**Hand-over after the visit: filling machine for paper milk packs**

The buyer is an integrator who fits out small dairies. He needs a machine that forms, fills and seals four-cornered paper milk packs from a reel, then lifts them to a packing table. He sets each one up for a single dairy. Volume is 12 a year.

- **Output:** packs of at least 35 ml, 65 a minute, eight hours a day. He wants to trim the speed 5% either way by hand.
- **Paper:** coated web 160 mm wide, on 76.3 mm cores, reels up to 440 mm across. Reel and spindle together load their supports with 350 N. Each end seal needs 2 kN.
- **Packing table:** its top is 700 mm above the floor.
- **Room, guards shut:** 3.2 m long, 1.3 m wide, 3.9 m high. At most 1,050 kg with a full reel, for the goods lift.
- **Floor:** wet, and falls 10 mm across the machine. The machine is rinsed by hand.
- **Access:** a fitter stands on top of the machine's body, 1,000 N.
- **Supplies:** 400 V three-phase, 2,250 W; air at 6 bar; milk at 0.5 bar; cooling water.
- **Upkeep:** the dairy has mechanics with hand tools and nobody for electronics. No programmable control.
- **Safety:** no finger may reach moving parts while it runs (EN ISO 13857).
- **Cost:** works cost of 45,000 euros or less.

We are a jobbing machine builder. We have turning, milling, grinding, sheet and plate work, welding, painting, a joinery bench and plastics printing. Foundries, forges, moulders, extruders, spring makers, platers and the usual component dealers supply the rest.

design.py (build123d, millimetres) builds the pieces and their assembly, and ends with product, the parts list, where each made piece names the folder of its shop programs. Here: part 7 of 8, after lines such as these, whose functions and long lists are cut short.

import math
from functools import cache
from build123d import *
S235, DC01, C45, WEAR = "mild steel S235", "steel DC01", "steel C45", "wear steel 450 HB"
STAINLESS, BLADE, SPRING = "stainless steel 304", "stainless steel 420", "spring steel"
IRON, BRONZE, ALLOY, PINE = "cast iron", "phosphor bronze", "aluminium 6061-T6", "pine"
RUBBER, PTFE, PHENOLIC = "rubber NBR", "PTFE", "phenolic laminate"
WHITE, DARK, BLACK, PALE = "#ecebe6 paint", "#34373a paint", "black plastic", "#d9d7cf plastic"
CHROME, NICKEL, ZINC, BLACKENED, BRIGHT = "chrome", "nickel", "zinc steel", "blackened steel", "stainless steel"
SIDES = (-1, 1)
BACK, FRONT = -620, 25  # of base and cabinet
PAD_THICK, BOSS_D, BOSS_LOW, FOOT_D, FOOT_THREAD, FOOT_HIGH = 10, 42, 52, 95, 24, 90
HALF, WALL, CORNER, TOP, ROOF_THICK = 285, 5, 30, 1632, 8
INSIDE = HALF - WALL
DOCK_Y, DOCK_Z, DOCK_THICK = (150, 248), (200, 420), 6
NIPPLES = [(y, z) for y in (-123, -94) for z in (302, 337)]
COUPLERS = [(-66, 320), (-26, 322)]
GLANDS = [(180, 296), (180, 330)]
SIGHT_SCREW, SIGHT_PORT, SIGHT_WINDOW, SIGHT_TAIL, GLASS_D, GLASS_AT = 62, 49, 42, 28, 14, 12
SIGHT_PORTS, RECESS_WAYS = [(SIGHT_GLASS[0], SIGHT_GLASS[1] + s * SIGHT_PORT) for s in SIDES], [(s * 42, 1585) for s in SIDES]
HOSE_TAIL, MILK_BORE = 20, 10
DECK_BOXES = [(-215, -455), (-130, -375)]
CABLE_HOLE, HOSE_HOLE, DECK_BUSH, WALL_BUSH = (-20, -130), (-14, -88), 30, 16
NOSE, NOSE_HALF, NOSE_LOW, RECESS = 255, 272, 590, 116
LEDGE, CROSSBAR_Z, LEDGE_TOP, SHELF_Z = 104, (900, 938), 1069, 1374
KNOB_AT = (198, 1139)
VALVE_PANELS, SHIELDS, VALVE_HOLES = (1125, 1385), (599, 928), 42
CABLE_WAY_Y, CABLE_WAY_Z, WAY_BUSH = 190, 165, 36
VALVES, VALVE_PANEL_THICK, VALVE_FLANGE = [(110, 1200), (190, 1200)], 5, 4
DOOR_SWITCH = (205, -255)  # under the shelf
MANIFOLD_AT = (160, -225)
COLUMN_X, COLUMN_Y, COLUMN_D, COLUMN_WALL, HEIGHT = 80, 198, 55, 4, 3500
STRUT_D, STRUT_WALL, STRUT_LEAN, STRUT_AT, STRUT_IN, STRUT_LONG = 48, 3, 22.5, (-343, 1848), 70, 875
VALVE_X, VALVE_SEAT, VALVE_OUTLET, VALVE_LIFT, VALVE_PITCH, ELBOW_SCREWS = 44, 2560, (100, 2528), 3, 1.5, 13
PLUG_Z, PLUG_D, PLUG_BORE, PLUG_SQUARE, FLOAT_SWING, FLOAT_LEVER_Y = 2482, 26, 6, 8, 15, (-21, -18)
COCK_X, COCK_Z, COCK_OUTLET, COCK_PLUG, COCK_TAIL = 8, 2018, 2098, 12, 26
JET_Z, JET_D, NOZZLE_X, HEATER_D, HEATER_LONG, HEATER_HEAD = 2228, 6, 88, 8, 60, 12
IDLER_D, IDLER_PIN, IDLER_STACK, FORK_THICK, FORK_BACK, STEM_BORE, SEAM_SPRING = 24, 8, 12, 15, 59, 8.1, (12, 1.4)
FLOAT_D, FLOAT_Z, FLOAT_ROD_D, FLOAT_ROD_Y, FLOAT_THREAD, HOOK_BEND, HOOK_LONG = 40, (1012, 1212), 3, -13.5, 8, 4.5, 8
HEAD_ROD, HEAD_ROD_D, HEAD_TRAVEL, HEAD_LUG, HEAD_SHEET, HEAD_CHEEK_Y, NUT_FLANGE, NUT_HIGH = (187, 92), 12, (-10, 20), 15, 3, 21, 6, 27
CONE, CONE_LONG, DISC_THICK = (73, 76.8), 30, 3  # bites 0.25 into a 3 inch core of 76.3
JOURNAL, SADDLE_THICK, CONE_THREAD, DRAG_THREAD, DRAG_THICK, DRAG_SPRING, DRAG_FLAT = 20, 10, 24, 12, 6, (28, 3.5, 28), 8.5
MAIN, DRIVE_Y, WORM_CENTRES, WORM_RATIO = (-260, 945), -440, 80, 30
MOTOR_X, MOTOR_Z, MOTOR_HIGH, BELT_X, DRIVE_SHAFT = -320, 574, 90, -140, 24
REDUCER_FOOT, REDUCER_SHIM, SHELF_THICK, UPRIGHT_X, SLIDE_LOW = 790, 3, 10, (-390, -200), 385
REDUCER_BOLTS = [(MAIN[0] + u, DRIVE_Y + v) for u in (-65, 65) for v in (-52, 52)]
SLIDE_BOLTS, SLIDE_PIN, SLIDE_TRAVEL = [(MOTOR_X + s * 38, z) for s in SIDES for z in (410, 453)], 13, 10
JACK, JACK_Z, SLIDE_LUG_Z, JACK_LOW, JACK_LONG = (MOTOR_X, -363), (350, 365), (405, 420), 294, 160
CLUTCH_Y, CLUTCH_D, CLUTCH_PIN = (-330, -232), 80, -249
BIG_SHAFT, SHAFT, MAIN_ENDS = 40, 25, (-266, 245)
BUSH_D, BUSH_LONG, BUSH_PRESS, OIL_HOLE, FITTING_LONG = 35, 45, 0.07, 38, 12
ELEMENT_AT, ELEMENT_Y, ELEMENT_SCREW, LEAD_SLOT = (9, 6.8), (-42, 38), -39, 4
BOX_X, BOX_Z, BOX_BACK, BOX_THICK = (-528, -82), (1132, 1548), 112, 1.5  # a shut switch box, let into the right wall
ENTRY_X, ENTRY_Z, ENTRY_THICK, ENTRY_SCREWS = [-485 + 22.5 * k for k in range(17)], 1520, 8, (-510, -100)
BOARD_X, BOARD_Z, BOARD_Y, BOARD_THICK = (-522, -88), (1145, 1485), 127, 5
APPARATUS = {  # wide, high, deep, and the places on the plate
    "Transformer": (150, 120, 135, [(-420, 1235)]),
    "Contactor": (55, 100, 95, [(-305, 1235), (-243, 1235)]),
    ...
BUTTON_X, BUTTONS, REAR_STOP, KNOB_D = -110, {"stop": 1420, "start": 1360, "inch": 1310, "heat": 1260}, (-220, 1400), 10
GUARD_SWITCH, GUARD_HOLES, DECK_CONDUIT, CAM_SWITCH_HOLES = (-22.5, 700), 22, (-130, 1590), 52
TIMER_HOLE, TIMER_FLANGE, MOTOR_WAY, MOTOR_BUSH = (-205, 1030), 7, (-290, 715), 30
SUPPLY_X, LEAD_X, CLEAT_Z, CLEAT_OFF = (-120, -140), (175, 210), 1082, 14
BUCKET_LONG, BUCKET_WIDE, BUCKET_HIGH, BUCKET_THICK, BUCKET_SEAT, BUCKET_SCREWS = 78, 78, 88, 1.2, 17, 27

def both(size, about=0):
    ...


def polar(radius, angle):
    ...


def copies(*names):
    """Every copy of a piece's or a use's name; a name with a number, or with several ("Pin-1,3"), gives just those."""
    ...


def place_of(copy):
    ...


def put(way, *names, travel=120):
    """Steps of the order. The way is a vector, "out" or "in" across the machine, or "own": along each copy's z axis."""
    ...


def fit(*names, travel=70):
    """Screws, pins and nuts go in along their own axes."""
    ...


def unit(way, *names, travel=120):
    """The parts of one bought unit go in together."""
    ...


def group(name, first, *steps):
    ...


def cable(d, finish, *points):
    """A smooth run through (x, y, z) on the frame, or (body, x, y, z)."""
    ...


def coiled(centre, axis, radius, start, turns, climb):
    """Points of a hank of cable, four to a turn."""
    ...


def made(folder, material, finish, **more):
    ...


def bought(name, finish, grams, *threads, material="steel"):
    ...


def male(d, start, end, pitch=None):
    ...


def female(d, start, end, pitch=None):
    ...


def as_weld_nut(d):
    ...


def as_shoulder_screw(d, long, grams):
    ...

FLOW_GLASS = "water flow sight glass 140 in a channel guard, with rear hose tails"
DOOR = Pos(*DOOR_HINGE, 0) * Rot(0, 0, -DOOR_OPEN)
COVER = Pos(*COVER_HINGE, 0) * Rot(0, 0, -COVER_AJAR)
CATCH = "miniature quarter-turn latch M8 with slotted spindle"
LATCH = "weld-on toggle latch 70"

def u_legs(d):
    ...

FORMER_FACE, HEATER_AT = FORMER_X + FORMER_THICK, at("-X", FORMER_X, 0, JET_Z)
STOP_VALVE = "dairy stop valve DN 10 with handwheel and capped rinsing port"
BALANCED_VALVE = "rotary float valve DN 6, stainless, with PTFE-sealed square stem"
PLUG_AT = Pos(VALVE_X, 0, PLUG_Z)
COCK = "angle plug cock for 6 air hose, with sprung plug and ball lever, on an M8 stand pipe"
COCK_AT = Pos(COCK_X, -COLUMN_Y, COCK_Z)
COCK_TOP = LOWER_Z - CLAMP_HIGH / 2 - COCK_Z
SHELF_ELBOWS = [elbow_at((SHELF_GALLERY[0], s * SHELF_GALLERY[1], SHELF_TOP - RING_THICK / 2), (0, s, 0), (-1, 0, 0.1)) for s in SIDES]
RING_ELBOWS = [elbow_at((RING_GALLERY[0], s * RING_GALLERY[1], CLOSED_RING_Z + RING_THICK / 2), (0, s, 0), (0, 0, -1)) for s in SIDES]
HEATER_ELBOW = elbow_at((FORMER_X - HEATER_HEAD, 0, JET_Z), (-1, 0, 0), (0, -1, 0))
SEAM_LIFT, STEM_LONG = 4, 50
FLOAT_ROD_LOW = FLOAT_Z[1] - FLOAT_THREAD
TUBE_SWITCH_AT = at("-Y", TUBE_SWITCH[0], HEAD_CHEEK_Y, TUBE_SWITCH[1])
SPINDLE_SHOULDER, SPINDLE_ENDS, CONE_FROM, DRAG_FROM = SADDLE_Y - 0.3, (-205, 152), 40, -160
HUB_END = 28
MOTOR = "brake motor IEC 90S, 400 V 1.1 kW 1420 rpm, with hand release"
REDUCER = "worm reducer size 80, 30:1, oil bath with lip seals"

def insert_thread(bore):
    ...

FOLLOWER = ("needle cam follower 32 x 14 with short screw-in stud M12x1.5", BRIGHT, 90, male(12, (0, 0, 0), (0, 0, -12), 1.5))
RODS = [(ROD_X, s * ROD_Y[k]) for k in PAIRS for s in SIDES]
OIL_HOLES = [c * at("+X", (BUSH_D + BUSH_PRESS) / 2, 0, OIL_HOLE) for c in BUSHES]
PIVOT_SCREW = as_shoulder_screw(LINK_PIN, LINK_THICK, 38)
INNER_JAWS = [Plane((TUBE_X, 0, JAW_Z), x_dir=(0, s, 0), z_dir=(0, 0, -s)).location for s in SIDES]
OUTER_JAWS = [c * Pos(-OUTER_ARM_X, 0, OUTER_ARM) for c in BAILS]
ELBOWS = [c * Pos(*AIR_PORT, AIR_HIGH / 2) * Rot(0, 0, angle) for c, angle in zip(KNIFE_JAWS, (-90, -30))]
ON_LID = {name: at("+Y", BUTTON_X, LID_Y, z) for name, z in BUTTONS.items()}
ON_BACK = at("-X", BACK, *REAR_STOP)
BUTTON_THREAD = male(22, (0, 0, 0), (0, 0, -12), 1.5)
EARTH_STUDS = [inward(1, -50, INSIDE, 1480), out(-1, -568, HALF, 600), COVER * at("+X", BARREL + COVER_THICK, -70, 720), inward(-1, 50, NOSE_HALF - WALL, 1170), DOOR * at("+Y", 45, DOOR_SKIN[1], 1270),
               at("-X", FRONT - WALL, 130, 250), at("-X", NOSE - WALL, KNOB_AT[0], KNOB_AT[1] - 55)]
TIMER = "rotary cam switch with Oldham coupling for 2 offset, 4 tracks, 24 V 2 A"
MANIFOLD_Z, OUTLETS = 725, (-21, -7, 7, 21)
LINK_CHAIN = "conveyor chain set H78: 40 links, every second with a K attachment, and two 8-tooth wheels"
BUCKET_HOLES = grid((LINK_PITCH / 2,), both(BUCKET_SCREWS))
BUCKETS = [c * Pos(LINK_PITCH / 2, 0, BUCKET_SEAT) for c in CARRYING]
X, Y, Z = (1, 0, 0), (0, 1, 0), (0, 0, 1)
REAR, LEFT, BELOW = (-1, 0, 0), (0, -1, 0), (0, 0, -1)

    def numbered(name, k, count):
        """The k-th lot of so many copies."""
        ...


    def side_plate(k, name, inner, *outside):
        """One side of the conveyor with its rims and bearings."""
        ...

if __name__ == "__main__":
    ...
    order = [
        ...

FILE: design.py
        *[step for k in (1, 2) for step in group(f"reel hub {k}", ("Reel hub", "Reel cone")[k - 1], put("in", f"Reel disc-{k}"), fit(numbered("Reel disc screw", k, 3)))],
        *put(REAR, "@reel cheek 1", "@reel cheek 2", "Web bar"), *fit("Reel bolt", "Web bar screw", "Ball knob-2"),
        *group("reel", "Reel spindle", put(LEFT, "@reel hub 1", travel=170), put(Y, "@reel hub 2"), fit("Reel hub screw")), *put((-math.sqrt(3) / 2, 0, 0.5), "@reel", travel=450),
        *fit("Drag washer", "Drag spring", "Drag nut"),
        # Trestle and conveyor
        *side_plate(1, "Near plate", Y, fit("Lifting pin", "Stud nut", "Lifting nut", "Lifting screw")),
        *side_plate(2, "Far plate", LEFT, fit("Tie nut"), put(LEFT, "Short post-3,4", "Chain tensioner-3"), fit("Tensioner screw-5,6"), put(Y, "Guard post", "Guard back")),
        *group("chain guard", "Chain guard", put(X, "Guard end")), *group("chute", "Chute bar", fit("Inlet chute")),
        *group("trestle", "Sleeper", put(Z, "Near skid", "Far skid"), fit("Skid screw", travel=125), put("out", "Near post", "Far post"), put(X, "Top rail"), fit("Lap screw", "Rail screw", travel=110)),
        *[step for k in range(1, len(BUCKETS) + 1) for step in group(f"bucket {k}", f"Bucket-{k}", put("out", numbered("Bucket cheek", k, 2)))],
        *group("conveyor", "Chain track", put(Y, "Spacer bar", travel=400), put(LEFT, "Chain wheel"), put(Y, "Tail shaft", "Head shaft", travel=450), put(Y, "Timing sprocket", travel=150), fit("Conveyor pin", travel=55),
               [{"put": ["Timing chain-1"], "in_place": "threaded"}, {"put": copies("Bucket link", "Plain link"), "in_place": "threaded"}], *[put(Plane(c).z_dir, f"@bucket {k}") for k, c in enumerate(BUCKETS, 1)], fit("Bucket screw"),
               put(Y, "@far plate"), put(LEFT, "@near plate"), put(REAR, "@chute", travel=300), fit("Spacer screw", "Conveyor insert screw", "Chute screw", travel=30),
               put(Y, "Input sprocket"), fit("Shear pin"), put(BELOW, "@trestle", travel=800), fit("Rim screw", travel=45)),
        *put(X, "@conveyor", travel=700), *put(X, "Tie bar", travel=10), *fit("Tie screw", "Tie washer", "Tie bolt"), {"put": ["Conveyor drive chain-1"], "in_place": "threaded"}, *put(Y, "@chain guard"), *fit("Chain guard screw"),
        # Panels and doors
        *put("out", "Side panel", "Hatch cover"), *fit("Panel screw", "Hatch screw"),
        *group("side door", "Side door", put(-Plane(DOOR).x_dir, "Hinge barrel-1,2"), put(Plane(DOOR).y_dir, "Switch flag-1", "Earth stud-5", "Door seal"),
               *[unit(Plane(DOOR).y_dir, f"Door catch-{k}", f"Catch tongue-{k}") for k in (1, 2, 3)]),
        *group("drive cover", "Drive cover", put(Z, "Cover end-2"), put(BELOW, "Cover end-1"), put(Plane(COVER).y_dir, "Cover rib", travel=300), put(REAR, "Hinge barrel-3,4"), fit("Switch flag-2", "Earth stud-3"),
               *[unit(X, f"Cover latch-{k}", f"Latch loop-{k}") for k in (1, 2)], fit("Crank plug")),
        {"put": ["@side door"], "path": [[0, 0, 13], [0, -30, 0], [0, 0, -13], [0, -400, 0]]}, {"put": ["@drive cover"], "path": [[0, 0, 13], [0, -320, 0]]},
    ]

    def terminal(name, number, end, k=0):
        """A lead's last three points: in front of the apparatus plate, and into a unit's upper (1) or lower (-1) terminal k of -1, 0, 1."""
        wide, high, deep, places = APPARATUS[name]
        x, y, z = places[number][0] + wide * k / 3.4, BOARD_Y + 0.7 * deep, places[number][1] + end * (high / 2 - 7)
        return [(x, y + 34, z + end * 18), (x, y + 16, z), (x, y - 2, z)]

    def entry(k):
        """Out of the switch box through the k-th hole of its entry plate."""
        return [(ENTRY_X[k], BOX_BACK + reach, ENTRY_Z) for reach in (45, 12, -20, -40)]

    def behind(place):
        """Into the back of a panel switch."""
        return [tuple((place * Pos(0, 0, z)).position) for z in (-62, -45)]

    def isolator(k):
        """Through the k-th hole of the isolator's cover."""
        return [tuple((place_of("Switch cover-1") * Pos(*polar(radius, 120 * k), z)).position) for radius, z in ((12, 85), (12, 58), (5, 40))]

    def wired(d, first, *way_and_last, sheath="black rubber"):
        return cable(d, sheath, *first[::-1], *way_and_last[:-1], *way_and_last[-1])

    def on_piece(body, place, *points):
        return [(body, *(place * Pos(p)).position) for p in points]

    def cable_way(side, level, dy=0, dz=0):
        """Through a hole in the cabinet's front, from the front housing."""
        return [(x, side * CABLE_WAY_Y + dy, VALVE_PANELS[level] + CABLE_WAY_Z + dz) for x in (FRONT + 30, FRONT - 30)]

    def riser(x, y, start, end):
        """A straight run up or down a wall."""
        lead = math.copysign(50, end - start)
        return [(x, y, z) for z in (start, start + lead, end - lead, end)]

    def cleated(side, k, dx=0):
        """Down through a cleat in the front housing, from where a lead hangs free to its jaw."""
        return riser(LEAD_X[k] + dx, side * (NOSE_HALF - WALL - CLEAT_OFF), CLEAT_Z + 66, CLEAT_Z - 66)

    def into_element(up):
        """Along its slot in a heated jaw to the upper (1) or lower (-1) element."""
        (x, z), y = ELEMENT_AT, ELEMENT_Y[1]
        return [(u, v, up * z) for u, v in ((x + 19, y + 9), (x + 9, y + 9), (x + 2.6, y + 6.4), (x, y))]

    def into_elbow(body, k):
        return on_piece(body, ELBOWS[k], (0, 28, 8), (0, 16, 8))

    def grease_line(k):
        """From the distributor, through the foot of the left prong's window, to the k-th rod bush."""
        way, n, (_, y) = SIDES[k > 3], k % 4, RODS[k % 4]
        lane, level, end = -188.5 - 6.5 * (k % 3), 619 + 8 * (k // 3), (OIL_HOLES[k] * Pos(0, 0, FITTING_LONG)).position
        (x, face), z = MANIFOLD_AT, MANIFOLD_Z - OUTLETS[n]
        start = [(x + way * 28, face - 8, z), (x + way * (42 + 5 * (3 - n)), face - 10, z - 8)] + [(x + 45 + 5 * (3 - n), face - 18, 665 - 5 * n), (x, face - 18, 640 - 5 * n)] * (way > 0)
        through = [(90, face - 8 + 3 * n, 680 - 9 * k), (52, lane, level), (24, lane, level), (10, lane, level - 3)]
        if way < 0:
            run = [(6, lane + math.copysign(8, y - lane), 600 - 5 * n)] + [(8, -150, 598 - 5 * n), (8, y - 40, 598 - 5 * n)] * (y > 0)
        else:
            run = [(4, lane - 16, 606 - 5 * n), *riser(-12 - 6 * n, -268, 620, 1130), (4, -250, 1172 + 5 * n)] + [(8, -200, 1176 + 5 * n), (8, y - 30, 1176 + 5 * n)] * (y > -200)
        return cable(4, "copper", *start, *through, *run, (end.X + 12, y, end.Z), tuple(end))

    def on_stud(body, k):
        """An earth lead's last two points."""
        return on_piece(body, EARTH_STUDS[k], (0, 0, 32), (0, 0, 12))

    def valve_port(k, side, row):
        x, z = VALVES[k]
        return [(x + side * reach, -RECESS - WALL - VALVE_PANEL_THICK - 18 - (reach - 26) / 2, z - 20 * row) for reach in (26, 38)]

    def from_wall(spot, tail=HOSE_TAIL):
        """Into the cabinet from a hose tail behind the lower front."""
        return [(FRONT - tail - reach, *spot) for reach in (0, 12)]

    def into_recess(k, dy=0):
        y, z = RECESS_WAYS[k]
        return [(FRONT + reach, y + dy, z) for reach in (-25, 20)]

    def to_elbow(place):
        return on_piece("frame", place, (0, 28, 8), (0, 16, 8))

    def up_cabinet(k):
        """The k-th hose's way up the left wall, behind the drive's opening."""
        return [(-60 - 4 * k, -215, 352 - 14 * k), *riser(-112 - 14 * k, -264, 400, 1300)]

    def up_mast(dx, dy, top):
        """Through the deck and up behind the left column."""
        return riser(HOSE_HOLE[0] + dx, HOSE_HOLE[1] + dy, 1570, top)

    SHEATH, HOSE, HOT_HOSE, HOT_SHEATH, EARTH = "black rubber", "#23262a plastic", "white plastic", "black silicone", "#8fa32e plastic"
    POWER, CONTROL = 0, 1  # the two terminal strips
    cables = [
        # Supply and interlock leads, hanked on the base
        cable(10, SHEATH, *coiled((-55, 385, 187), "Z", 68, 0, 2.5, 11), (-100, 325, 228), (-20, 305, 232), (70, 300, 225), (112, 240, 226), (114, 204, 238), (114, 188, 248), (110, 176, 270), (92, 178, 293), (64, *GLANDS[0]), (30, *GLANDS[0]), (0, *GLANDS[0]),
              (-50, 186, 245), (-100, 240, 232), *riser(SUPPLY_X[0], INSIDE - CLEAT_OFF, 300, 1050), (-66, 266, 1095), (-46, 264, 1170), (-40, 245, 1270), *cable_way(1, 0, 7, -6)[::-1], (115, 205, 1215), *isolator(0)),
        cable(10, SHEATH, *coiled((-55, 385, 187), "Z", 54, 0, 2.5, 11), (-90, 340, 238), (-20, 318, 244), (85, 312, 236), (134, 245, 230), (138, 204, 238), (138, 188, 248), (136, 175, 275), (112, 178, 322), (70, *GLANDS[1]), (30, *GLANDS[1]), (0, *GLANDS[1]),
              (-62, 170, 270), (-104, 200, 212), (-140, 258, 250), *riser(SUPPLY_X[1], INSIDE - CLEAT_OFF, 320, 1060), (-84, 266, 1108), (-66, 264, 1160), (-66, 245, 1400), (-66, 110, 1490), (-90, 62, 1516), *entry(15)[::-1], *terminal("Terminal strip", CONTROL, 1, 1)),
        # 400 V
        wired(9, isolator(2), (115, 182, 1235), *cable_way(1, 0, -7, -6), (-50, 130, 1320), (-110, 40, 1400), (-440, 30, 1500), *entry(0)[::-1], terminal("Terminal strip", POWER, 1, -1)),
        wired(9, terminal("Terminal strip", POWER, -1, -1), terminal("Fuse block", 0, -1, -1)),
        wired(8, terminal("Fuse block", 0, 1, 1), (-366, 235, 1420), (-352, 240, 1330), terminal("Contactor", 0, 1)),
        wired(6, terminal("Fuse block", 0, 1, -1), (-448, 225, 1410), (-458, 250, 1340), terminal("Transformer", 0, 1, -1)),
        wired(8, terminal("Contactor", 0, -1), (-335, 262, 1200), (-400, 276, 1270), (-462, 225, 1322), terminal("Terminal strip", POWER, -1, 1)),
        wired(10, terminal("Terminal strip", POWER, 1, 1), *entry(1), (-430, -60, 1420), (-375, -215, 1190), (-360, -252, 1050), *[(-350, -256, z) for z in (890, 860, 825, 800)], (-305, -246, 730), (MOTOR_WAY[0], -275, MOTOR_WAY[1]), (-290, -330, 712), (-290, -480, 700),
              [("motor slide", -290, -535, 660), ("motor slide", -290, -535, MOTOR_Z + 48)]),
        # Earth: from the supply's gland to the cabinet, from the isolator to the front housing, from the earth bar to the cabinet, and by straps across the hinges
        wired(4, [(-8, GLANDS[0][0], GLANDS[0][1] - 8), (12, *GLANDS[0])], (-32, 156, 262), on_stud("frame", 5), sheath=EARTH),
        wired(4, isolator(1), (168, KNOB_AT[0], KNOB_AT[1] - 35), on_stud("frame", 6), sheath=EARTH),
        wired(4, terminal("Terminal strip", POWER, 1), *entry(2), (-380, 45, 1545), (-100, 50, 1548), (-56, 150, 1510), on_stud("frame", 0), sheath=EARTH),
        wired(4, on_stud("frame", 1), (-552, -345, 630), (-545, -362, 685), on_stud("drive cover", 2), sheath=EARTH),
        wired(4, on_stud("frame", 3), (76, -236, 1185), (92, -280, 1225), on_stud("side door", 4), sheath=EARTH),
        # 42 V
        wired(8, terminal("Transformer", 0, -1, 1), (-300, 268, 1160), (-180, 245, 1160), terminal("Low-volt fuses", 0, -1, 1)),
        wired(8, terminal("Low-volt fuses", 0, 1, 1), (-165, 245, 1270), (-215, 250, 1200), terminal("Contactor", 1, -1)),
        *[wired(6, terminal("Contactor", 1, 1, k - 1), terminal("Thermostat", k, -1)) for k in range(3)],
        *[wired(3, terminal("Thermostat", 0, 1, up), *entry(3 + (up > 0)), (-300, 48, 1470 + 2 * up), (-90, 70, 1380 + 2 * up), (-45, 150, 1325 + 2 * up), *cable_way(1, 0, -5, 7 + 2 * up)[::-1], (130, 226, 1245 + 2 * up), *cleated(1, 0, 1.5 * up), (205 + 2 * up, 248, 950),
                (190 + 2 * up, 215, 895), on_piece("right jaw", INNER_JAWS[1], (168, 33 + 2 * up, -16), (115, 17 + 2 * up, -14), (82, 19 + 2 * up, -18), (60, 33, 3 * up - 14), (49, 35.5, 4 * up - 7), (38, 41, 6 * up - 1), *into_element(up)), sheath=HOT_SHEATH) for up in SIDES],
        *[wired(3, terminal("Thermostat", 1, 1, up), *entry(5 + (up > 0)), (-260, 56, 1480 + 2 * up), (-85, 78, 1392 + 2 * up), (-45, 162, 1330 + 2 * up), *cable_way(1, 0, 5, 7 + 2 * up)[::-1], (160, 238, 1255 + 2 * up), *cleated(1, 1, 1.5 * up), (232 + 2 * up, 244, 950),
                (230 + 2 * up, 205, 890), on_piece("front jaw", OUTER_JAWS[1], (50 + 2 * up, 158, 22), (50 + 2 * up, 115, 20), (67 + 2 * up, 80, 17), (61 + 2 * up, 54, 17), (45, 46 + up, 5 + 5 * up), *into_element(up)), sheath=HOT_SHEATH) for up in SIDES],
        wired(8, terminal("Thermostat", 2, 1), *entry(7), (-200, -10, 1530), (-50, -115, 1560), *riser(CABLE_HOLE[0], CABLE_HOLE[1] + 7, 1600, 1720), (-20, -115, 2056), (-20, -110, 2257), (-20, -161, 2297), (-48, -150, 2230), (-48, -90, 2165), (-30, -25, 2175),
              (-38, -4, 2250), on_piece("frame", HEATER_AT, (58, 0, 62), (72, 0, 40), (61, 0, 16), (36, 0, HEATER_HEAD / 2 + 1), (9, 0, HEATER_HEAD / 2)), sheath=HOT_SHEATH),
        # 24 V
        wired(5, terminal("Transformer", 0, -1, -1), (-330, 278, 1148), (-190, 255, 1148), terminal("Low-volt fuses", 0, -1, -1)),
        wired(5, terminal("Low-volt fuses", 0, 1, -1), (-160, 236, 1235), terminal("Stop relay", 0, -1, -1)),
        wired(4, terminal("Stop relay", 0, -1), (-235, 240, 1172), terminal("Contactor", 0, -1, 1)),
        wired(4, terminal("Stop relay", 0, -1, 1), (-200, 238, 1166), terminal("Contactor", 1, -1, 1)),
        *[wired(4, terminal("Stop relay", 0, 1, 1), (-140, 232, (z + 1290) / 2), behind(ON_LID[name])) for name, z in BUTTONS.items()],
        *[wired(4, terminal("Thermostat", k, -1, 1), terminal("Stop relay", 0, 1, -1)) for k in range(2)],
        wired(4, terminal("Contactor", 0, 1, 1), terminal("Thermostat", 2, -1, -1)),
        wired(8, terminal("Stop relay", 0, 1), terminal("Terminal strip", CONTROL, -1, -1)),
        wired(5, terminal("Terminal strip", CONTROL, 1, -1), (-200, 195, 1500), *entry(8), (-400, -80, 1470), (-520, -200, 1410), behind(ON_BACK)),
        wired(5, terminal("Terminal strip", CONTROL, 1, -1), (-190, 188, 1500), *entry(9), (-170, -120, 1300), *riser(-95, -264, 1120, 800), (-70, -285, 730), [(-52, -294, 704), (GUARD_SWITCH[0] - 9, -HALF - 9, GUARD_SWITCH[1])]),
        wired(5, terminal("Terminal strip", CONTROL, 1, -1), (-182, 181, 1500), *entry(10), (-140, -60, 1400), (-55, -165, 1300), *cable_way(-1, 0, 9, -2)[::-1], (110, -240, 1312), [(*DOOR_SWITCH, SHELF_Z - 40), (*DOOR_SWITCH, SHELF_Z - 16)]),
        wired(4, terminal("Terminal strip", CONTROL, 1, 1), *entry(16), (-60, 48, 1570), *into_recess(1, 3.4), (75, 52, 1540), (85, 60, 1420), (70, 48, 1330),
              on_piece("roller head", TUBE_SWITCH_AT, (-60, -50, -8), (-25, -56, -6), (-4, -50, 8), (0, -32, 11), (0, -15, 11))),
        wired(10, terminal("Terminal strip", CONTROL, 1), *entry(11), (-160, -60, 1560), *[(DECK_CONDUIT[0], y, DECK_CONDUIT[1]) for y in (-240, -268, -310)], [(DECK_BOXES[1][0], DECK_BOXES[1][1] + 37, TOP - 42)]),
        *[wired(5, terminal("Terminal strip", CONTROL, 1), *entry(12 + k), (-110, -40, 1440 + 10 * k), (-50, -170, 1320), *cable_way(-1, 0, 6 - 12 * k, 7)[::-1], (x - 20, -200, 1290), [(x, -188, z + 52), (x, -188, z + 29)]) for k, (x, z) in enumerate(VALVES)],
        wired(6, terminal("Terminal strip", CONTROL, 1, 1), *entry(14), (-170, 60, 1440), (-185, 75, 1180), (-190, 112, 1124), (-190, 150, 1108), (-198, 205, 1060), *[(TIMER_HOLE[0], y, TIMER_HOLE[1]) for y in (242, 268, 306, 322)],
              [(MAIN[0] + 20, HALF + 72, MAIN[1] + 62), (MAIN[0] + 20, HALF + 78, MAIN[1] + 38)]),
        cable(10, PALE, (DECK_BOXES[1][0] - 10, DECK_BOXES[1][1] - 37, TOP - 40), (-150, -445, TOP - 40), (DECK_BOXES[0][0] + 37, DECK_BOXES[0][1], TOP - 40)),
        cable(12, SHEATH, *riser(CABLE_HOLE[0], CABLE_HOLE[1] - 5, 1600, 1720), (-10, -160, 1900), (-2, -160, 2183), (14, -190, 2359), (-16, -232, 2539), (-14, -225, 2668), (-26, -198, 2815), (-8, -198, 2951), (37, -198, 3036)),
        cable(12, SHEATH, (-20, -166, 2600), (-6, -185, 2690), (0, -198, 2773), (44, -198, 2847)),
        cable(12, SHEATH, (-34, -166, 2600), (-12, -208, 2660), (43, -198, 2695)),
        # Air to the knives, by PTFE hose from the valves on; from the end of their gallery, with its slack coiled, to the cock and the seam heater; and the grease lines
        cable(8, HOSE, *from_wall(COUPLERS[0]), (-28, -80, 345), (-24, -140, 368), (-14, -220, 368), *riser(2, -262, 420, 1180), (-30, -215, 1262), *cable_way(-1, 0, 0, -7)[::-1], (62, -165, 1235), *valve_port(0, -1, 0)[::-1]),
        cable(8, HOSE, valve_port(0, 1, 0)[0], valve_port(1, -1, 0)[0]),
        cable(6, HOT_HOSE, *valve_port(1, 1, 1), (236, -190, 1190), (218, -240, 1186), *cleated(-1, 1), (215, -242, 950), (190, -215, 895),
              *on_piece("left jaw", INNER_JAWS[0], (168, 33, 16), (115, 18, 20)), *into_elbow("left jaw", 0)),
        cable(6, HOT_HOSE, *valve_port(0, 1, 1), (154, -190, 1165), (166, -238, 1184), *cleated(-1, 0), (178, -256, 900), (160, -259, 820), (70, -228, 812),
              *on_piece("rear jaw", OUTER_JAWS[0], (48, 158, 22), (50, 115, 22), (66, 75, 24)), *into_elbow("rear jaw", 1)),
        cable(6, PALE, *valve_port(1, 1, 0), (236, -176, 1230), (205, -194, 1340), (205, -194, 1395), (228, -222, 1425), *coiled((160, -232, 1466), "Y", 80, 0, 2.25, -8), (100, -225, 1550), *cable_way(-1, 1), (-24, -140, 1535),
              *up_mast(6, -7, 1960), (0, -112, COCK_Z - 12), *on_piece("frame", COCK_AT, (0, COCK_TAIL + 20, 0), (0, COCK_TAIL, 0))),
        cable(6, HOT_HOSE, *[(COCK_X, COCK_TAIL + reach - COLUMN_Y, COCK_OUTLET) for reach in (0, 14)], (2, -125, 2135), (3, -100, 2190), (8, -66, JET_Z - 6), *to_elbow(HEATER_ELBOW)),
        *[grease_line(k) for k in range(8)],
        # Milk, from the dairy's head tank at 0.5 bar, by food hose to the float valve
        cable(14, PALE, *from_wall(COUPLERS[1]), (-55, -50, 300), (-76, -130, 284), *up_cabinet(4), (-70, -130, 1470), *up_mast(-5.5, 0, PLUG_Z - 70), (-44, -56, PLUG_Z - 14), (-42, -12, PLUG_Z), *on_piece("frame", PLUG_AT, (-54, 0, 0), (-40, 0, 0))),
        # Cooling water enters at the lower nipples and leaves at the upper: the left pair serves the closed ring, through the sight glass, and the right pair the split ring's shelf
        cable(6, PALE, *from_wall(NIPPLES[0]), (-26, -150, 301), *from_wall(SIGHT_PORTS[0], SIGHT_TAIL - DOCK_THICK)[::-1]),
        *[cable(6, PALE, *start, *up_cabinet(k), (-70, RECESS_WAYS[k][0] - 20, 1560), *into_recess(k, -2.4 * k), *to_elbow(RING_ELBOWS[k]))
          for k, start in enumerate((from_wall(SIGHT_PORTS[1], SIGHT_TAIL - DOCK_THICK), [*from_wall(NIPPLES[1]), (-45, -150, 338)]))],
        *[cable(6, PALE, *from_wall(NIPPLES[3 - k]), (-50, -125, NIPPLES[3 - k][1] + 8 * side), *up_cabinet(2 + k), (-40, -140 + 12 * k, 1470), *up_mast(*spot, 2140), (4 - 8 * k, y, 2190), (16 + 4 * k, side * 52, 2195), *to_elbow(SHELF_ELBOWS[k]))
          for k, (side, spot, y) in enumerate(((-1, (9.5, 0), -62), (1, (6, 7), 30)))],
    ]

    product = {
        "name": "Twin-column carton filler with bucket conveyor",
        "yearly": 12,
        "pieces": {
            "Base channel": made("base_channel", S235, WHITE),
            "Base end": made("base_end", S235, WHITE),
            "Floor plate": made("floor_plate", S235, WHITE),
            "Base rib": made("base_rib", S235, WHITE),
            "Foot rib": made("foot_rib", S235, WHITE),
            "Outrigger web": made("outrigger_web", S235, WHITE),
            "Outrigger flange": made("outrigger_flange", S235, WHITE),
            "Foot pad": made("foot_pad", S235, WHITE),
            "Foot boss": made("foot_boss", S235, WHITE),
            "Levelling foot": bought("levelling foot M24, 95 disc", ZINC, 1000, male(FOOT_THREAD, (0, 0, 27), (0, 0, FOOT_HIGH))),
            "Corner strip": made("corner_strip", S235, WHITE),
            "Left wall": made("left_wall", S235, WHITE),
            "Right wall": made("right_wall", S235, WHITE),
            "Back wall": made("back_wall", S235, WHITE),
            "Reel nut": bought(*as_weld_nut(10)),
            "Lower front": made("lower_front", S235, WHITE),
            "Upper front": made("upper_front", S235, WHITE),
            "Roof plate": made("roof_plate", S235, WHITE),
            "Cabinet lug": made("cabinet_lug", S235, WHITE),
            "Cabinet screw": {"bought": "ISO4762 M8x20"},
            "Side panel": made("side_panel", DC01, WHITE),
            "Panel screw": {"bought": "ISO7045 M5x8"},
            "Left dock": made("left_dock", S235, WHITE),
            "Right dock": made("right_dock", S235, WHITE),
            "Sight glass": bought(FLOW_GLASS, WHITE, 150, material="aluminium"),
            "Sight tube": bought(FLOW_GLASS, "clear", 16, material="glass"),
            "Sight glass screw": {"bought": "ISO7045 M4x8"},
            "Water nipple": bought("bulkhead hose nipple M10", CHROME, 25, male(10, (0, 0, 0), (0, 0, -5)), material="brass"),
            "Air coupler": bought("quick hose coupling M16x1.5", BLACKENED, 90, male(16, (0, 0, 0), (0, 0, -5), 1.5)),
            "Milk coupler": bought("flanged bulkhead hose union M16x1.5, stainless", "#6d6f70 steel", 130, male(16, (0, 0, 0), (0, 0, -5), 1.5), material="stainless steel"),
            "Cable gland": bought("cable gland M16x1.5", CHROME, 25, male(16, (0, 0, 0), (0, 0, -12), 1.5), material="brass"),
            "Blanking boss": made("blanking_boss", S235, BLACKENED),
            "Boss screw": {"bought": "ISO4017 M8x20"},
            "Boss nut": bought(*as_weld_nut(8)),
            "Back screw": {"bought": "ISO4017 M5x6"},
            "Deck plate": made("deck_plate", S235, WHITE),
            "Deck rim": made("deck_rim", S235, WHITE),
            "Deck bearer": made("deck_bearer", S235, WHITE),
            "Junction box": bought("cast junction box 75 x 75 with terminals", WHITE, 450, material="aluminium"),
            "Junction screw": {"bought": "ISO7045 M4x10"},
            "Housing front": made("housing_front", S235, WHITE),
            "Housing left": made("housing_left", S235, WHITE),
            "Housing right": made("housing_right", S235, WHITE),
            "Hatch cover": made("hatch_cover", DC01, WHITE),
            "Upper recess wall": made("upper_recess_wall", S235, WHITE),
            "Lower recess wall": made("lower_recess_wall", S235, WHITE),
            "Housing floor": made("housing_floor", S235, WHITE),
            "Housing shelf": made("housing_shelf", S235, WHITE),
            "Housing lug": made("housing_lug", S235, WHITE),
            "Housing screw": {"bought": "ISO4762 M8x16"},
            "Valve panel": made("valve_panel", S235, DARK),
            "Splash liner": made("splash_liner", DC01, DARK),
            "Bridge pad": made("bridge_pad", S235, WHITE),
            "Bridge plate": made("bridge_plate", S235, WHITE),
            "Bridge screw": {"bought": "ISO4017 M8x16"},
            "Bridge plug": {"bought": "ISO4017 M8x8"},
            "Finger guard": made("finger_guard", DC01, DARK),
            "Drip ledge": made("drip_ledge", S235, WHITE),
            "Back rail": made("back_rail", S235, WHITE),
            "Hinge pin": made("hinge_pin", S235, WHITE),
            "Hinge barrel": made("hinge_barrel", S235, WHITE),
            "Side door": made("side_door", S235, WHITE),
            "Door seal": bought("self-adhesive EPDM lip seal, C section 9 x 4.5, 2.3 m", "black rubber", 52, material="rubber"),
            "Door catch": bought(CATCH, ZINC, 4.5, male(8, (0, 0, 0), (0, 0, -6), 0.75)),
            "Catch tongue": bought(CATCH, ZINC, 5.5),
            "Switch flag": made("switch_flag", S235, WHITE),
            "Drive cover": made("drive_cover", DC01, WHITE, inside=DARK),
            "Cover end": made("cover_end", DC01, WHITE),

            "Cover rib": made("cover_rib", S235, DARK),
            "Cover latch": bought(LATCH, WHITE, 38),
            "Latch loop": bought(LATCH, WHITE, 9),
            "Latch keeper": bought("weld-on catch plate for a toggle latch", WHITE, 9),
            "Crank plug": bought("snap-in blanking plug 28", BLACK, 1.7, material="HDPE"),
            "Mast foot": made("mast_foot", IRON, WHITE),
            "Mast bolt": {"bought": "ISO4017 M12x35"},
            "Strut screw": {"bought": "ISO4026 M8x12", "finish": BLACKENED},
            "Foot tie": made("foot_tie", S235, WHITE),
            "Ring seat": made("ring_seat", STAINLESS, "#77797a steel"),
            "Ring seat screw": {"bought": "ISO10642 M6x25"},
            "Column": made("column", STAINLESS, BRIGHT),
            "Column plug": bought("ribbed tube plug 55", PALE, 10, material="HDPE"),
            "Strut": made("strut", STAINLESS, BRIGHT),
            "Clamp cap": made("clamp_cap", ALLOY, WHITE),
            "Clamp screw": {"bought": "ISO4762 M8x25", "finish": BLACKENED},
            "Clamp saddle": made("clamp_saddle", S235, WHITE),
            "Strut collar": made("strut_collar", S235, WHITE),
            "Top collar": made("top_collar", S235, WHITE),
            "Collar screw": {"bought": "ISO4017 M8x10", "finish": BLACKENED},
            "Lower arm": made("lower_arm", S235, WHITE),
            "Strut tie": made("strut_tie", S235, WHITE),
            "Upper arm": made("upper_arm", S235, WHITE),
            "Lower crossbar": made("lower_crossbar", S235, WHITE),
            "Upper crossbar": made("upper_crossbar", S235, WHITE),
            "Gland plate": made("gland_plate", STAINLESS, BRIGHT),
            "Top tread": made("top_tread", S235, WHITE),
            "Tread gusset": made("tread_gusset", S235, WHITE),
            "Step plate": made("step_plate", S235, DARK),
            "Step tread": made("step_tread", S235, DARK),
            "Step gusset": made("step_gusset", S235, DARK),
            "Step U-bolt": bought("U-bolt M8 for 48 tube", ZINC, 70, *[male(8, (-STRUT_D / 2 - 20, y, 0), (-10, y, 0)) for y in u_legs(STRUT_D)]),
            "Step nut": {"bought": "ISO4032 M8"},
            "Head plate": made("head_plate", S235, WHITE),
            "Head stay": made("head_stay", S235, WHITE),
            "Head brace": made("head_brace", S235, WHITE),
            "Brace plate": made("brace_plate", S235, WHITE),
            "Column U-bolt": bought("U-bolt M8 for 55 tube", BLACKENED, 80, *[male(8, (-COLUMN_D / 2 - 20, y, 0), (-10, y, 0)) for y in u_legs(COLUMN_D)]),
            "Brace nut": {"bought": "ISO4032 M8", "finish": BLACKENED},
            "Roller track": made("roller_track", S235, WHITE),
            "Track stop": made("track_stop", S235, WHITE),
            "Web brake": made("web_brake", STAINLESS, BRIGHT),
            "Brake handle": made("brake_handle", STAINLESS, BRIGHT),
            "Friction ring": made("friction_ring", RUBBER, "black rubber"),
            "Brake collar": bought("set collar DIN 705 12", BLACKENED, 25, female(6, (6, 0, 5), (11, 0, 5))),
            "Brake collar screw": {"bought": "ISO4026 M6x6"},
            "Roller axle": made("roller_axle", STAINLESS, BRIGHT),
            "Axle screw": {"bought": "ISO4026 M6x12"},
            "Top roller": made("top_roller", ALLOY, "aluminium"),
            "Turning axle": made("turning_axle", STAINLESS, BRIGHT),
            "Turning roller": made("turning_roller", ALLOY, "aluminium"),
            "Roller flange": made("roller_flange", ALLOY, "aluminium"),
            "Roller inner ring": bought("BEARING 6000", BRIGHT, 6),
            "Roller outer ring": bought("BEARING 6000", BRIGHT, 13),
            "Column ring": made("column_ring", STAINLESS, BRIGHT),
            "Ring screw": {"bought": "ISO4762 M6x10"},
            "Cross rod": made("cross_rod", STAINLESS, BRIGHT),
            "Short rod clamp": made("short_rod_clamp", STAINLESS, BRIGHT),
            "Long rod clamp": made("long_rod_clamp", STAINLESS, BRIGHT),
            "Rod clamp screw": {"bought": "ISO4762 M6x12"},
            "Guide rod": made("guide_rod", STAINLESS, BRIGHT),
            "Seam heater bar": made("seam_heater_bar", S235, WHITE),
            "Heater bar screw": {"bought": "ISO10642 M8x35"},
            "Seam nozzle": made("seam_nozzle", S235, WHITE),
            "Seam element": bought("screw-in flow-through air heater 8 x 60, ceramic-lined, M12, 42 V 350 W with outlet and limit thermocouples", BRIGHT, 40, male(12, (0, 0, 0), (0, 0, -10)),
                                   female(5, (0, 0, HEATER_HEAD), (0, 0, 0)), material="stainless steel"),
            "Ring shelf": made("ring_shelf", S235, WHITE),
            "Ball knob": bought("ball knob 26 with M8 stud", BLACK, 25, male(8, (0, 0, -12), (0, 0, 0)), material="bakelite"),
            "Valve shelf": made("valve_shelf", S235, WHITE),
            "Product valve": bought(STOP_VALVE, BRIGHT, 850, *[female(6, (0, y, -8), (0, y, -18)) for y in both(32)], female(12, (0, 0, 20), (0, 0, 0), VALVE_PITCH), male(16, (0, 0, -52), (0, 0, -60), 1.5),
                                    *[female(4, *[(VALVE_OUTLET[0] - VALVE_X - deep, y, VALVE_OUTLET[1] - VALVE_SEAT) for deep in (0, 8)]) for y in both(ELBOW_SCREWS)], material="stainless steel"),
            "Valve screw": {"bought": "ISO4762 M6x16"},
            "Valve wheel": bought(STOP_VALVE, "#8b8d8e steel", 450, male(12, (0, 0, 28), (0, 0, 0), VALVE_PITCH), material="stainless steel"),
            "Float valve": bought(BALANCED_VALVE, "#55585a steel", 240, female(16, (0, 0, 26), (0, 0, 18), 1.5), material="stainless steel"),
            "Float plug": bought(BALANCED_VALVE, BRIGHT, 85, female(5, (0, FLOAT_LEVER_Y[0], 0), (0, FLOAT_LEVER_Y[0] + 11, 0)), material="stainless steel"),
            "Float lever": made("float_lever", STAINLESS, "#3c3e40 steel"),
            "Air cock": bought(COCK, "#b4b6b7 steel", 170, male(8, (0, 0, COCK_TOP), (0, 0, COCK_TOP + 12)), material="brass"),
            "Cock lever": bought(COCK, BLACK, 50, material="brass"),
            "Split ring": made("split_ring", STAINLESS, BRIGHT),
            "Closed ring": made("closed_ring", STAINLESS, BRIGHT),
            "Seam fork": made("seam_fork", STAINLESS, BRIGHT),
            "Seam stem": bought(*as_shoulder_screw(IDLER_PIN, STEM_LONG, 27)),
            "Seam spring": made("seam_spring", STAINLESS, BRIGHT),
            "Roller screw": bought(*as_shoulder_screw(IDLER_PIN, IDLER_STACK, 12)),
            "Mandrel": made("mandrel", STAINLESS, BRIGHT),
            "Counter roller": made("counter_roller", PTFE, "white plastic"),
            "Counter roller pin": bought("dowel pin 4 m6 x 28, stainless", BRIGHT, 3, material="stainless steel"),
            "Filling pipe": made("filling_pipe", STAINLESS, BRIGHT),
            "Pipe elbow": bought("flanged compression elbow for 12 tube, stainless, with EPDM face seal", BRIGHT, 80, material="stainless steel"),
            "Float": bought("hollow ring float 40 x 200, food-grade PP, with M3 insert", "white plastic", 42, female(FLOAT_ROD_D, (0, FLOAT_ROD_Y, FLOAT_Z[1]), (0, FLOAT_ROD_Y, FLOAT_ROD_LOW - 2)), material="PP"),
            "Float rod": made("float_rod", STAINLESS, BRIGHT, threads=[male(FLOAT_ROD_D, (0, 0, 0), (0, 0, FLOAT_THREAD + 4))]),
            "Float stop": bought("set collar DIN 705 12, stainless", BRIGHT, 20, female(6, (6, 0, 5), (11, 0, 5)), material="stainless steel"),
            "Pipe screw": {"bought": "ISO4026 M6x6", "finish": BRIGHT, "material": "stainless steel"},
            "Spindle guide": made("spindle_guide", ALLOY, WHITE),
            "Spindle guide screw": {"bought": "ISO4762 M6x60"},
            "Head spindle": bought("ROD M12x400", BLACKENED, 300),
            "Spindle pillar": made("spindle_pillar", STAINLESS, BRIGHT),
            "Spindle wheel": made("spindle_wheel", ALLOY, WHITE),
            "Spindle nut": {"bought": "ISO4032 M12"},
            "Roller head": made("roller_head", ALLOY, "#45484a paint"),
            "Head lug": made("head_lug", S235, WHITE),
            "Head rod": made("head_rod", STAINLESS, BRIGHT),
            "Head hood": made("head_hood", STAINLESS, "#77797a steel"),
            "Head nut": made("head_nut", BRONZE, NICKEL, threads=[female(12, (0, 0, 0), (0, 0, NUT_HIGH))]),
            "Head cheek": made("head_cheek", ALLOY, "#45484a paint"),
            "Feeler bracket": made("feeler_bracket", S235, "#45484a paint"),
            "Feeler barrel": made("feeler_barrel", S235, WHITE),
            "Feeler axle": made("feeler_axle", STAINLESS, BRIGHT),
            "Feeler roller": made("feeler_roller", PTFE, "white plastic"),
            "Feeler arm": made("feeler_arm", STAINLESS, BRIGHT),
            "Feeler blade": made("feeler_blade", S235, BLACKENED),
            "Feeler spring": made("feeler_spring", STAINLESS, BRIGHT),
            "Head guard": made("head_guard", DC01, WHITE),
            "Guard top": made("guard_top", S235, WHITE),
            "Reel cheek": made("reel_cheek", S235, WHITE),
            "Reel bracket": made("reel_bracket", S235, WHITE),
            "Reel saddle": made("reel_saddle", BRONZE, "bronze"),
            "Reel bolt": {"bought": "ISO4017 M10x25"},
            "Web bar": made("web_bar", STAINLESS, BRIGHT),
            "Web bar screw": {"bought": "ISO4762 M10x25", "finish": BLACKENED},
            "Reel spindle": made("reel_spindle", STAINLESS, BRIGHT, threads=[male(CONE_THREAD, (0, CONE_FROM + 7, 0), (0, SPINDLE_SHOULDER, 0)), male(DRAG_THREAD, (0, SPINDLE_ENDS[0], 0), (0, DRAG_FROM - 4, 0))]),
            "Reel hub": made("reel_hub", ALLOY, "aluminium"),
            "Reel cone": made("reel_cone", ALLOY, "aluminium", threads=[female(CONE_THREAD, (0, 0, -CONE_LONG), (0, 0, HUB_END))]),
            "Reel hub screw": {"bought": "ISO4026 M8x12"},
            "Reel disc": made("reel_disc", S235, DARK),
            "Reel disc screw": {"bought": "ISO10642 M4x12"},
            "Drag washer": made("drag_washer", PHENOLIC, "#2b2420 plastic"),
            "Drag spring": made("drag_spring", SPRING, BLACKENED),
            "Drag nut": bought("star grip nut 56 with nylon-locked M12 insert", BLACK, 60, female(DRAG_THREAD, (0, 0, 0), (0, 0, 24)), material="bakelite"),
            "Upright": made("upright", S235, DARK),
            "Reducer shelf": made("reducer_shelf", S235, DARK),
            "Reducer shim": bought("slotted alignment shim pack 30 x 28, leaves of 0.05 to 1", BRIGHT, 15, material="stainless steel"),
            "Shelf gusset": made("shelf_gusset", S235, DARK),
            "Motor slide": made("motor_slide", S235, DARK),
            "Motor shelf": made("motor_shelf", S235, DARK),
            "Slide bolt": bought(*as_shoulder_screw(SLIDE_PIN, SHELF_THICK, 36)),
            "Jack lug": made("jack_lug", S235, DARK),
            "Slide lug": made("slide_lug", S235, DARK, threads=[female(12, (*JACK, SLIDE_LUG_Z[0]), (*JACK, SLIDE_LUG_Z[1]))]),
            "Jack screw": bought("ROD M12x160", ZINC, 115),
            "Handwheel": bought("spoked handwheel 110 with handle, M12", CHROME, 450, female(12, (0, 0, 0), (0, 0, 22))),
            "Motor stator": bought(MOTOR, "#55595c paint", 18000),
            "Motor nut": {"bought": "ISO7040 M8"},
            "Motor bolt": {"bought": "ISO4017 M8x35"},
            "Motor rotor": bought(MOTOR, BRIGHT, 850),
            "Variator pulley": bought("spring-loaded variable-speed pulley 200", "aluminium", 4200, female(8, (-39, -12, 0), (-39, -24, 0))),
            "Reducer case": bought(REDUCER, DARK, 17000, *[female(10, (x - MAIN[0], y - DRIVE_Y, REDUCER_FOOT - MAIN[1]), (x - MAIN[0], y - DRIVE_Y, REDUCER_FOOT - MAIN[1] + 16)) for x, y in REDUCER_BOLTS]),
            "Reducer washer": {"bought": "ISO7089 M10"},
            "Reducer bolt": {"bought": "ISO4017 M10x30"},
            "Reducer worm": bought(REDUCER, BRIGHT, 1200),
            "Reducer output": bought(REDUCER, BRIGHT, 3900),
            "Reducer pulley": made("reducer_pulley", IRON, "#6b6e70 steel"),
            "Pulley screw": {"bought": "ISO4026 M8x16"},
            "Belt": bought("variable-speed V-belt 26 x 10, 30 degrees", "black rubber", 330, material="rubber"),
            "Slip clutch": bought("torque-limiting coupling 180 Nm with elastomer spider for 0.5 offset, bores 35 and 40", BLACKENED, 2600, female(8, (0, CLUTCH_Y[0] + 15, 17.5), (0, CLUTCH_Y[0] + 15, 32))),
            "Clutch pin": bought("coiled spring pin ISO 8750 10 x 80", BLACKENED, 30),
            "Frame cheek": made("frame_cheek", S235, DARK),
            "Cheek foot": made("cheek_foot", S235, DARK),
            "Big housing": bought("flange ball bearing FYTB 40 TF", DARK, 1500, material="cast iron"),
            "Big insert": bought("flange ball bearing FYTB 40 TF", BRIGHT, 360, insert_thread(40)),
            "Big housing bolt": {"bought": "ISO4017 M12x30"},
            "Counter housing": bought("flange ball bearing FYTB 25 TF", DARK, 500, material="cast iron"),
            "Counter insert": bought("flange ball bearing FYTB 25 TF", BRIGHT, 105, insert_thread(25)),
            "Main shaft": made("main_shaft", C45, "steel"),
            "Crankshaft": made("crankshaft", C45, "steel"),
            "Countershaft": made("countershaft", C45, "steel"),
            "Main sprocket": bought("sprocket 08B, 20 teeth, bore 40, with three cross holes", BLACKENED, 440),
            "Main sprocket pin": bought("coiled spring pin ISO 8750 10 x 60", BLACKENED, 23),
            "Counter sprocket": bought("sprocket 08B, 50 teeth, bore 25", BLACKENED, 2000),
            "Output sprocket": bought("sprocket 08B, 20 teeth, bore 25", BLACKENED, 480),
            "Counter pin": bought("coiled spring pin ISO 8750 6 x 50", BLACKENED, 7),
            "Crank chain": bought("roller chain 08B, 110 links", BLACKENED, 980),
            "Down chain": bought("roller chain 08B, 134 links", BLACKENED, 1190),
            "Chain tensioner": bought("sprung chain tensioner for 08B, with polyethylene shoe, 40 travel", "#3d6b4a plastic", 110, material="HDPE"),
            "Tensioner screw": {"bought": "ISO4762 M6x30"},
            "Short post": made("short_post", S235, DARK),
            "Long post": made("long_post", S235, DARK),
            "Crank disc": made("crank_disc", C45, BLACKENED),
            "Crank disc pin": bought("coiled spring pin ISO 8750 10 x 55", BLACKENED, 21),
            "Lever pivot": made("lever_pivot", C45, "steel"),
            "Cam pivot": made("cam_pivot", C45, "steel"),
            "Pivot collar": bought("set collar DIN 705 25", BLACKENED, 95, female(6, (12.5, 0, 8), (20, 0, 8))),
            "Pivot collar screw": {"bought": "ISO4026 M6x8"},
            "Yoke lever": made("yoke_lever", WEAR, DARK),
            "Inner cam": made("inner_cam", WEAR, "steel"),
            "Outer cam": made("outer_cam", WEAR, "steel"),
            "Cam hub": made("cam_hub", C45, BLACKENED),
            "Cam screw": {"bought": "ISO10642 M8x30"},
            "Cam lever": made("cam_lever", S235, DARK),
            "Cam roller": bought(*FOLLOWER),
            "Tip roller": bought(*FOLLOWER),
            "Short hanger": made("short_hanger", C45, BLACKENED),
            "Long hanger": made("long_hanger", C45, BLACKENED),
            "Hanger screw": {"bought": "ISO4762 M8x30"},
            "Spring post": made("spring_post", C45, "steel"),
            "Spring anchor": made("spring_anchor", C45, "steel"),
            "Inner spring": made("inner_spring", SPRING, BLACKENED),
            "Outer spring": made("outer_spring", SPRING, BLACKENED),
            "Guide beam": made("guide_beam", S235, DARK),
            "Beam screw": {"bought": "ISO4762 M6x35"},
            "Dowel": {"bought": "ISO2338 4x20"},
            "Bush": made("bush", BRONZE, "bronze"),
            "Grease union": bought("grease line union M6 for 4 tube", "brass", 3, male(6, (0, 0, 0), (0, 0, -4)), material="brass"),
            "Grease nipple": bought("grease nipple DIN 71412 M6", ZINC, 3, male(6, (0, 0, 0), (0, 0, -4))),
            "Inner pusher rod": made("inner_pusher_rod", C45, "steel"),
            "Outer pusher rod": made("outer_pusher_rod", C45, "steel"),
            "Rod block": made("rod_block", S235, BLACKENED),
            "Rod block pin": bought("coiled spring pin ISO 8750 8 x 35", BLACKENED, 9),
            "Inner yoke": made("inner_yoke", S235, DARK),
            "Outer yoke": made("outer_yoke", S235, DARK),
            "Yoke pin": bought("coiled spring pin ISO 8750 8 x 50", BLACKENED, 12),
            "Inner closer": made("inner_closer", S235, DARK),
            "Outer closer": made("outer_closer", S235, DARK),
            "Guide tube": made("guide_tube", S235, DARK),
            "Closer bush": bought("oil-filled sintered bush ISO 2795 25 x 32 x 20", "bronze", 43, material="sintered bronze"),
            "Bail wedge": made("bail_wedge", WEAR, NICKEL),
            "Bail wedge screw": {"bought": "ISO4762 M8x40"},
            "Jaw guide": made("jaw_guide", STAINLESS, BRIGHT),
            "Jaw guide screw": {"bought": "ISO4762 M6x20"},
            "Jaw guide pin": made("jaw_guide_pin", BLADE, BRIGHT),
            "Press arm": made("press_arm", WEAR, NICKEL),
            "Pivot bush": bought("dry sliding bush 13 x 15 x 10, PTFE-lined stainless", BRIGHT, 3.4, material="stainless steel"),
            "Arm pivot": bought(*PIVOT_SCREW),
            "Arm roller": bought("sealed stainless " + FOLLOWER[0], *FOLLOWER[1:]),
            "Long spring pin": bought("spring anchor pin M6 x 26, stainless", BRIGHT, 8, male(6, (0, 0, 0), (0, 0, -9))),
            "Short spring pin": bought("spring anchor pin M6 x 14, stainless", BRIGHT, 5, male(6, (0, 0, 0), (0, 0, -9))),
            "Inner jaw spring": made("inner_jaw_spring", STAINLESS, BRIGHT),
            "Outer jaw spring": made("outer_jaw_spring", STAINLESS, BRIGHT),
            "Jaw carrier": made("jaw_carrier", STAINLESS, BRIGHT),
            "Jaw bow": made("jaw_bow", STAINLESS, BRIGHT),
            "Bail arm": made("bail_arm", STAINLESS, BRIGHT),
            "Knife jaw": made("knife_jaw", STAINLESS, BRIGHT),
            "Heated jaw": made("heated_jaw", STAINLESS, BRIGHT),
            "Seal strip": bought("silicone rubber strip 4 x 6 x 102, 70 Shore A, food grade, 260 C", "#9c3b26 plastic", 2.9, material="silicone"),
            "Jaw element": bought("cartridge heater 6.5 x 80, 42 V 150 W with thermocouple", BRIGHT, 14, material="stainless steel"),
            "Jaw element screw": {"bought": "ISO4026 M4x12"},
            "Heat block": made("heat_block", STAINLESS, BRIGHT),
            "Seal shim": bought("slotted shim pack 18 x 20, leaves of 0.1", BRIGHT, 4.7, material="stainless steel"),
            "Knife cylinder": made("knife_cylinder", STAINLESS, BRIGHT),
            "Knife piston": made("knife_piston", BRONZE, "bronze"),
            "Piston ring": {"bought": "ORING 27x2.5", "material": "rubber FKM"},
            "Return spring": made("return_spring", STAINLESS, BRIGHT),
            "Knife rod": made("knife_rod", STAINLESS, BRIGHT),
            "Air elbow": bought("compression elbow M5 for 6 hose, stainless", BRIGHT, 12, male(5, (0, 0, 0), (0, 0, -4)), material="stainless steel"),
            "Knife": made("knife", BLADE, BRIGHT),
            "Knife pin": bought("coiled spring pin ISO 8750 3 x 6, stainless", BRIGHT, 0.3, material="stainless steel"),
            "Carrier screw": {"bought": "ISO10642 M5x50"},
            "Bow screw": {"bought": "ISO10642 M5x60"},
            "Forming pad": made("forming_pad", PTFE, "white plastic"),
            "Box shell": made("box_shell", DC01, WHITE),
            "Box end": made("box_end", DC01, WHITE),
            "Box frame": made("box_frame", S235, WHITE),
            "Lid seal": made("lid_seal", RUBBER, "black rubber"),
            "Box lid": made("box_lid", DC01, WHITE),
            "Entry plate": bought("cable entry plate IP65 with 17 membranes", "#55595c plastic", 110, *[female(4, (x, BOX_BACK, ENTRY_Z), (x, BOX_BACK - ENTRY_THICK, ENTRY_Z)) for x in ENTRY_SCREWS], material="HDPE"),
            "Apparatus plate": made("apparatus_plate", S235, ZINC),
            "Plate pillar": made("plate_pillar", S235, WHITE),
            "Transformer": bought("transformer 400 / 42 + 24 V, 1000 VA with primary fuse 4 A and thermal cut-out", "#4a4036 paint", 13000),
            "Contactor": bought("contactor 400 V 4 kW with overload relay, coil 24 V", BLACK, 600, material="bakelite"),
            "Stop relay": bought("safety relay 24 V with monitored reset and hold-to-run input", "#c9a227 plastic", 300, material="bakelite"),
            "Fuse block": bought("fuse block 3 x 10 A 400 V", "white plastic", 450, material="ceramic"),
            "Low-volt fuses": bought("fuse block 3 x 10 A 42 V and 1 x 2 A 24 V", "white plastic", 250, material="ceramic"),
            "Thermostat": bought("thermostat 130 to 250 C with long spindle, ready contact and limit cut-out, 42 V 10 A", "#55595c plastic", 350, material="bakelite"),
            "Seam thermostat": bought("thermostat 300 to 600 C with long spindle, enable input and limit cut-out, 42 V 10 A", "#55595c plastic", 350, material="bakelite"),
            "Terminal strip": bought("terminal strip 400 V with earth bar", "#b9a98a plastic", 200, material="bakelite"),
            "Main switch": bought("lockable rotary isolator 400 V 16 A with through earth terminal, M22", BLACK, 120, male(22, (0, 0, 0), (0, 0, -14), 1.5), material="bakelite"),
            "Switch cover": bought("rear cover IP65 for an M22 isolator", "#55595c plastic", 38, female(22, (0, 0, 0), (0, 0, 8), 1.5), material="HDPE"),
            "Stop button": bought("emergency stop button 24 V, M22", "#c0281e plastic", 70, BUTTON_THREAD, material="bakelite"),
            "Push button": bought("push button 24 V, M22", BLACK, 55, BUTTON_THREAD, material="bakelite"),
            "Ring nut": bought("ring nut M22x1.5", BLACK, 1.8, female(22, (0, 0, 0), (0, 0, 5), 1.5), material="bakelite"),
            "Guard switch": bought("proximity guard switch 24 V, inductive, rated range 7", BLACK, 40, material="bakelite"),
            "Recess bush": bought("snap-in cable grommet 16", BLACK, 0.7, material="HDPE"),
            "Way bush": bought("snap-in cable grommet 36", BLACK, 1.6, material="HDPE"),
            "Motor bush": bought("snap-in cable grommet 30", BLACK, 1.9, material="HDPE"),
            "Deck bush": bought("snap-in cable grommet 30", BLACK, 1.5, material="HDPE"),
            "Supply cleat": bought("weld-on cable clamp 10", BLACK, 18),
            "Lead cleat": bought("weld-on cable clamp 6", BLACK, 18),
            "Earth stud": bought("weld-on earth boss M6 with ring lug and nut", "copper", 11),
            "Timer case": bought(TIMER, BLACK, 1300, material="aluminium"),
            "Timer screw": {"bought": "ISO4762 M5x12"},
            "Timer shaft": bought(TIMER, BRIGHT, 600, female(6, (0, MAIN_ENDS[1] - 14, 20), (0, MAIN_ENDS[1] - 14, 28))),
            "Knife valve": bought("solenoid valve 3/2 G1/8 with silenced exhaust, 24 V 8 W", "#2a2c2e paint", 380, material="aluminium"),
            "Manifold stand": made("manifold_stand", S235, DARK),
            "Grease manifold": bought("grease distributor, 8 outlets", "#6f7274 steel", 400, female(6, (0, 0, 16), (0, 0, 10))),
            "Manifold screw": {"bought": "ISO4762 M4x20"},
            "Near plate": made("near_plate", S235, WHITE),
            "Far plate": made("far_plate", S235, WHITE),
            "Top rim": made("top_rim", S235, WHITE),
            "Bottom rim": made("bottom_rim", S235, WHITE),
            "Rim screw": {"bought": "WOOD 5x40"},
            "Lifting pin": made("lifting_pin", S235, DARK),
            "Lifting screw": {"bought": "ISO4762 M8x40", "finish": BLACKENED},
            "Spacer bar": made("spacer_bar", STAINLESS, BRIGHT),
            "Chute bar": made("chute_bar", STAINLESS, BRIGHT),
            "Spacer screw": {"bought": "ISO7045 M6x16"},
            "Inlet chute": made("inlet_chute", STAINLESS, WHITE),
            "Chain track": made("chain_track", STAINLESS, "#3c3e40 steel"),
            "Take-up plate": made("take_up_plate", S235, DARK),
            "Take-up washer": {"bought": "ISO7089 M6", "finish": WHITE},
            "Take-up bolt": {"bought": "ISO4017 M6x16", "finish": WHITE},
            "Take-up lug": made("take_up_lug", S235, WHITE, threads=[female(8, (0, 0, 0), (10, 0, 0))]),
            "Take-up screw": {"bought": "ISO4017 M8x70"},
            "Bearing pad": made("bearing_pad", S235, WHITE),
            "Tail shaft": made("tail_shaft", STAINLESS, BRIGHT),
            "Head shaft": made("head_shaft", STAINLESS, BRIGHT),
            "Chain wheel": bought(LINK_CHAIN, BRIGHT, 3000),
            "Timing sprocket": bought("sprocket 08B, 38 teeth, bore 25", BLACKENED, 1250),
            "Input sprocket": bought("sprocket 08B, 16 teeth, bore 25", BLACKENED, 400),
            "Shear pin": made("shear_pin", "brass C360", "brass"),
            "Timing chain": bought("roller chain 08B, 206 links", BLACKENED, 1810),
            "Conveyor drive chain": bought("roller chain 08B, 134 links with spring clip", BLACKENED, 1180),
            "Bucket link": bought(LINK_CHAIN, "#55585a steel", 430, *[female(5, (x, y, 12), (x, y, BUCKET_SEAT)) for x, y in BUCKET_HOLES]),
            "Plain link": bought(LINK_CHAIN, "#55585a steel", 340),
            "Bucket": made("bucket", STAINLESS, "#8b8d8e steel"),
            "Bucket cheek": made("bucket_cheek", STAINLESS, "#8b8d8e steel"),
            "Bucket screw": {"bought": "ISO7045 M5x6"},
            "Tie bar": made("tie_bar", S235, WHITE),
            "Tie washer": {"bought": "ISO7089 M6"},
            "Tie bolt": {"bought": "ISO4017 M6x16"},
            "Tie nut": bought(*as_weld_nut(6)),
            "Guard post": made("guard_post", S235, WHITE),
            "Guard back": made("guard_back", DC01, WHITE),
            "Guard end": made("guard_end", DC01, WHITE),
            "Chain guard": made("chain_guard", DC01, WHITE),
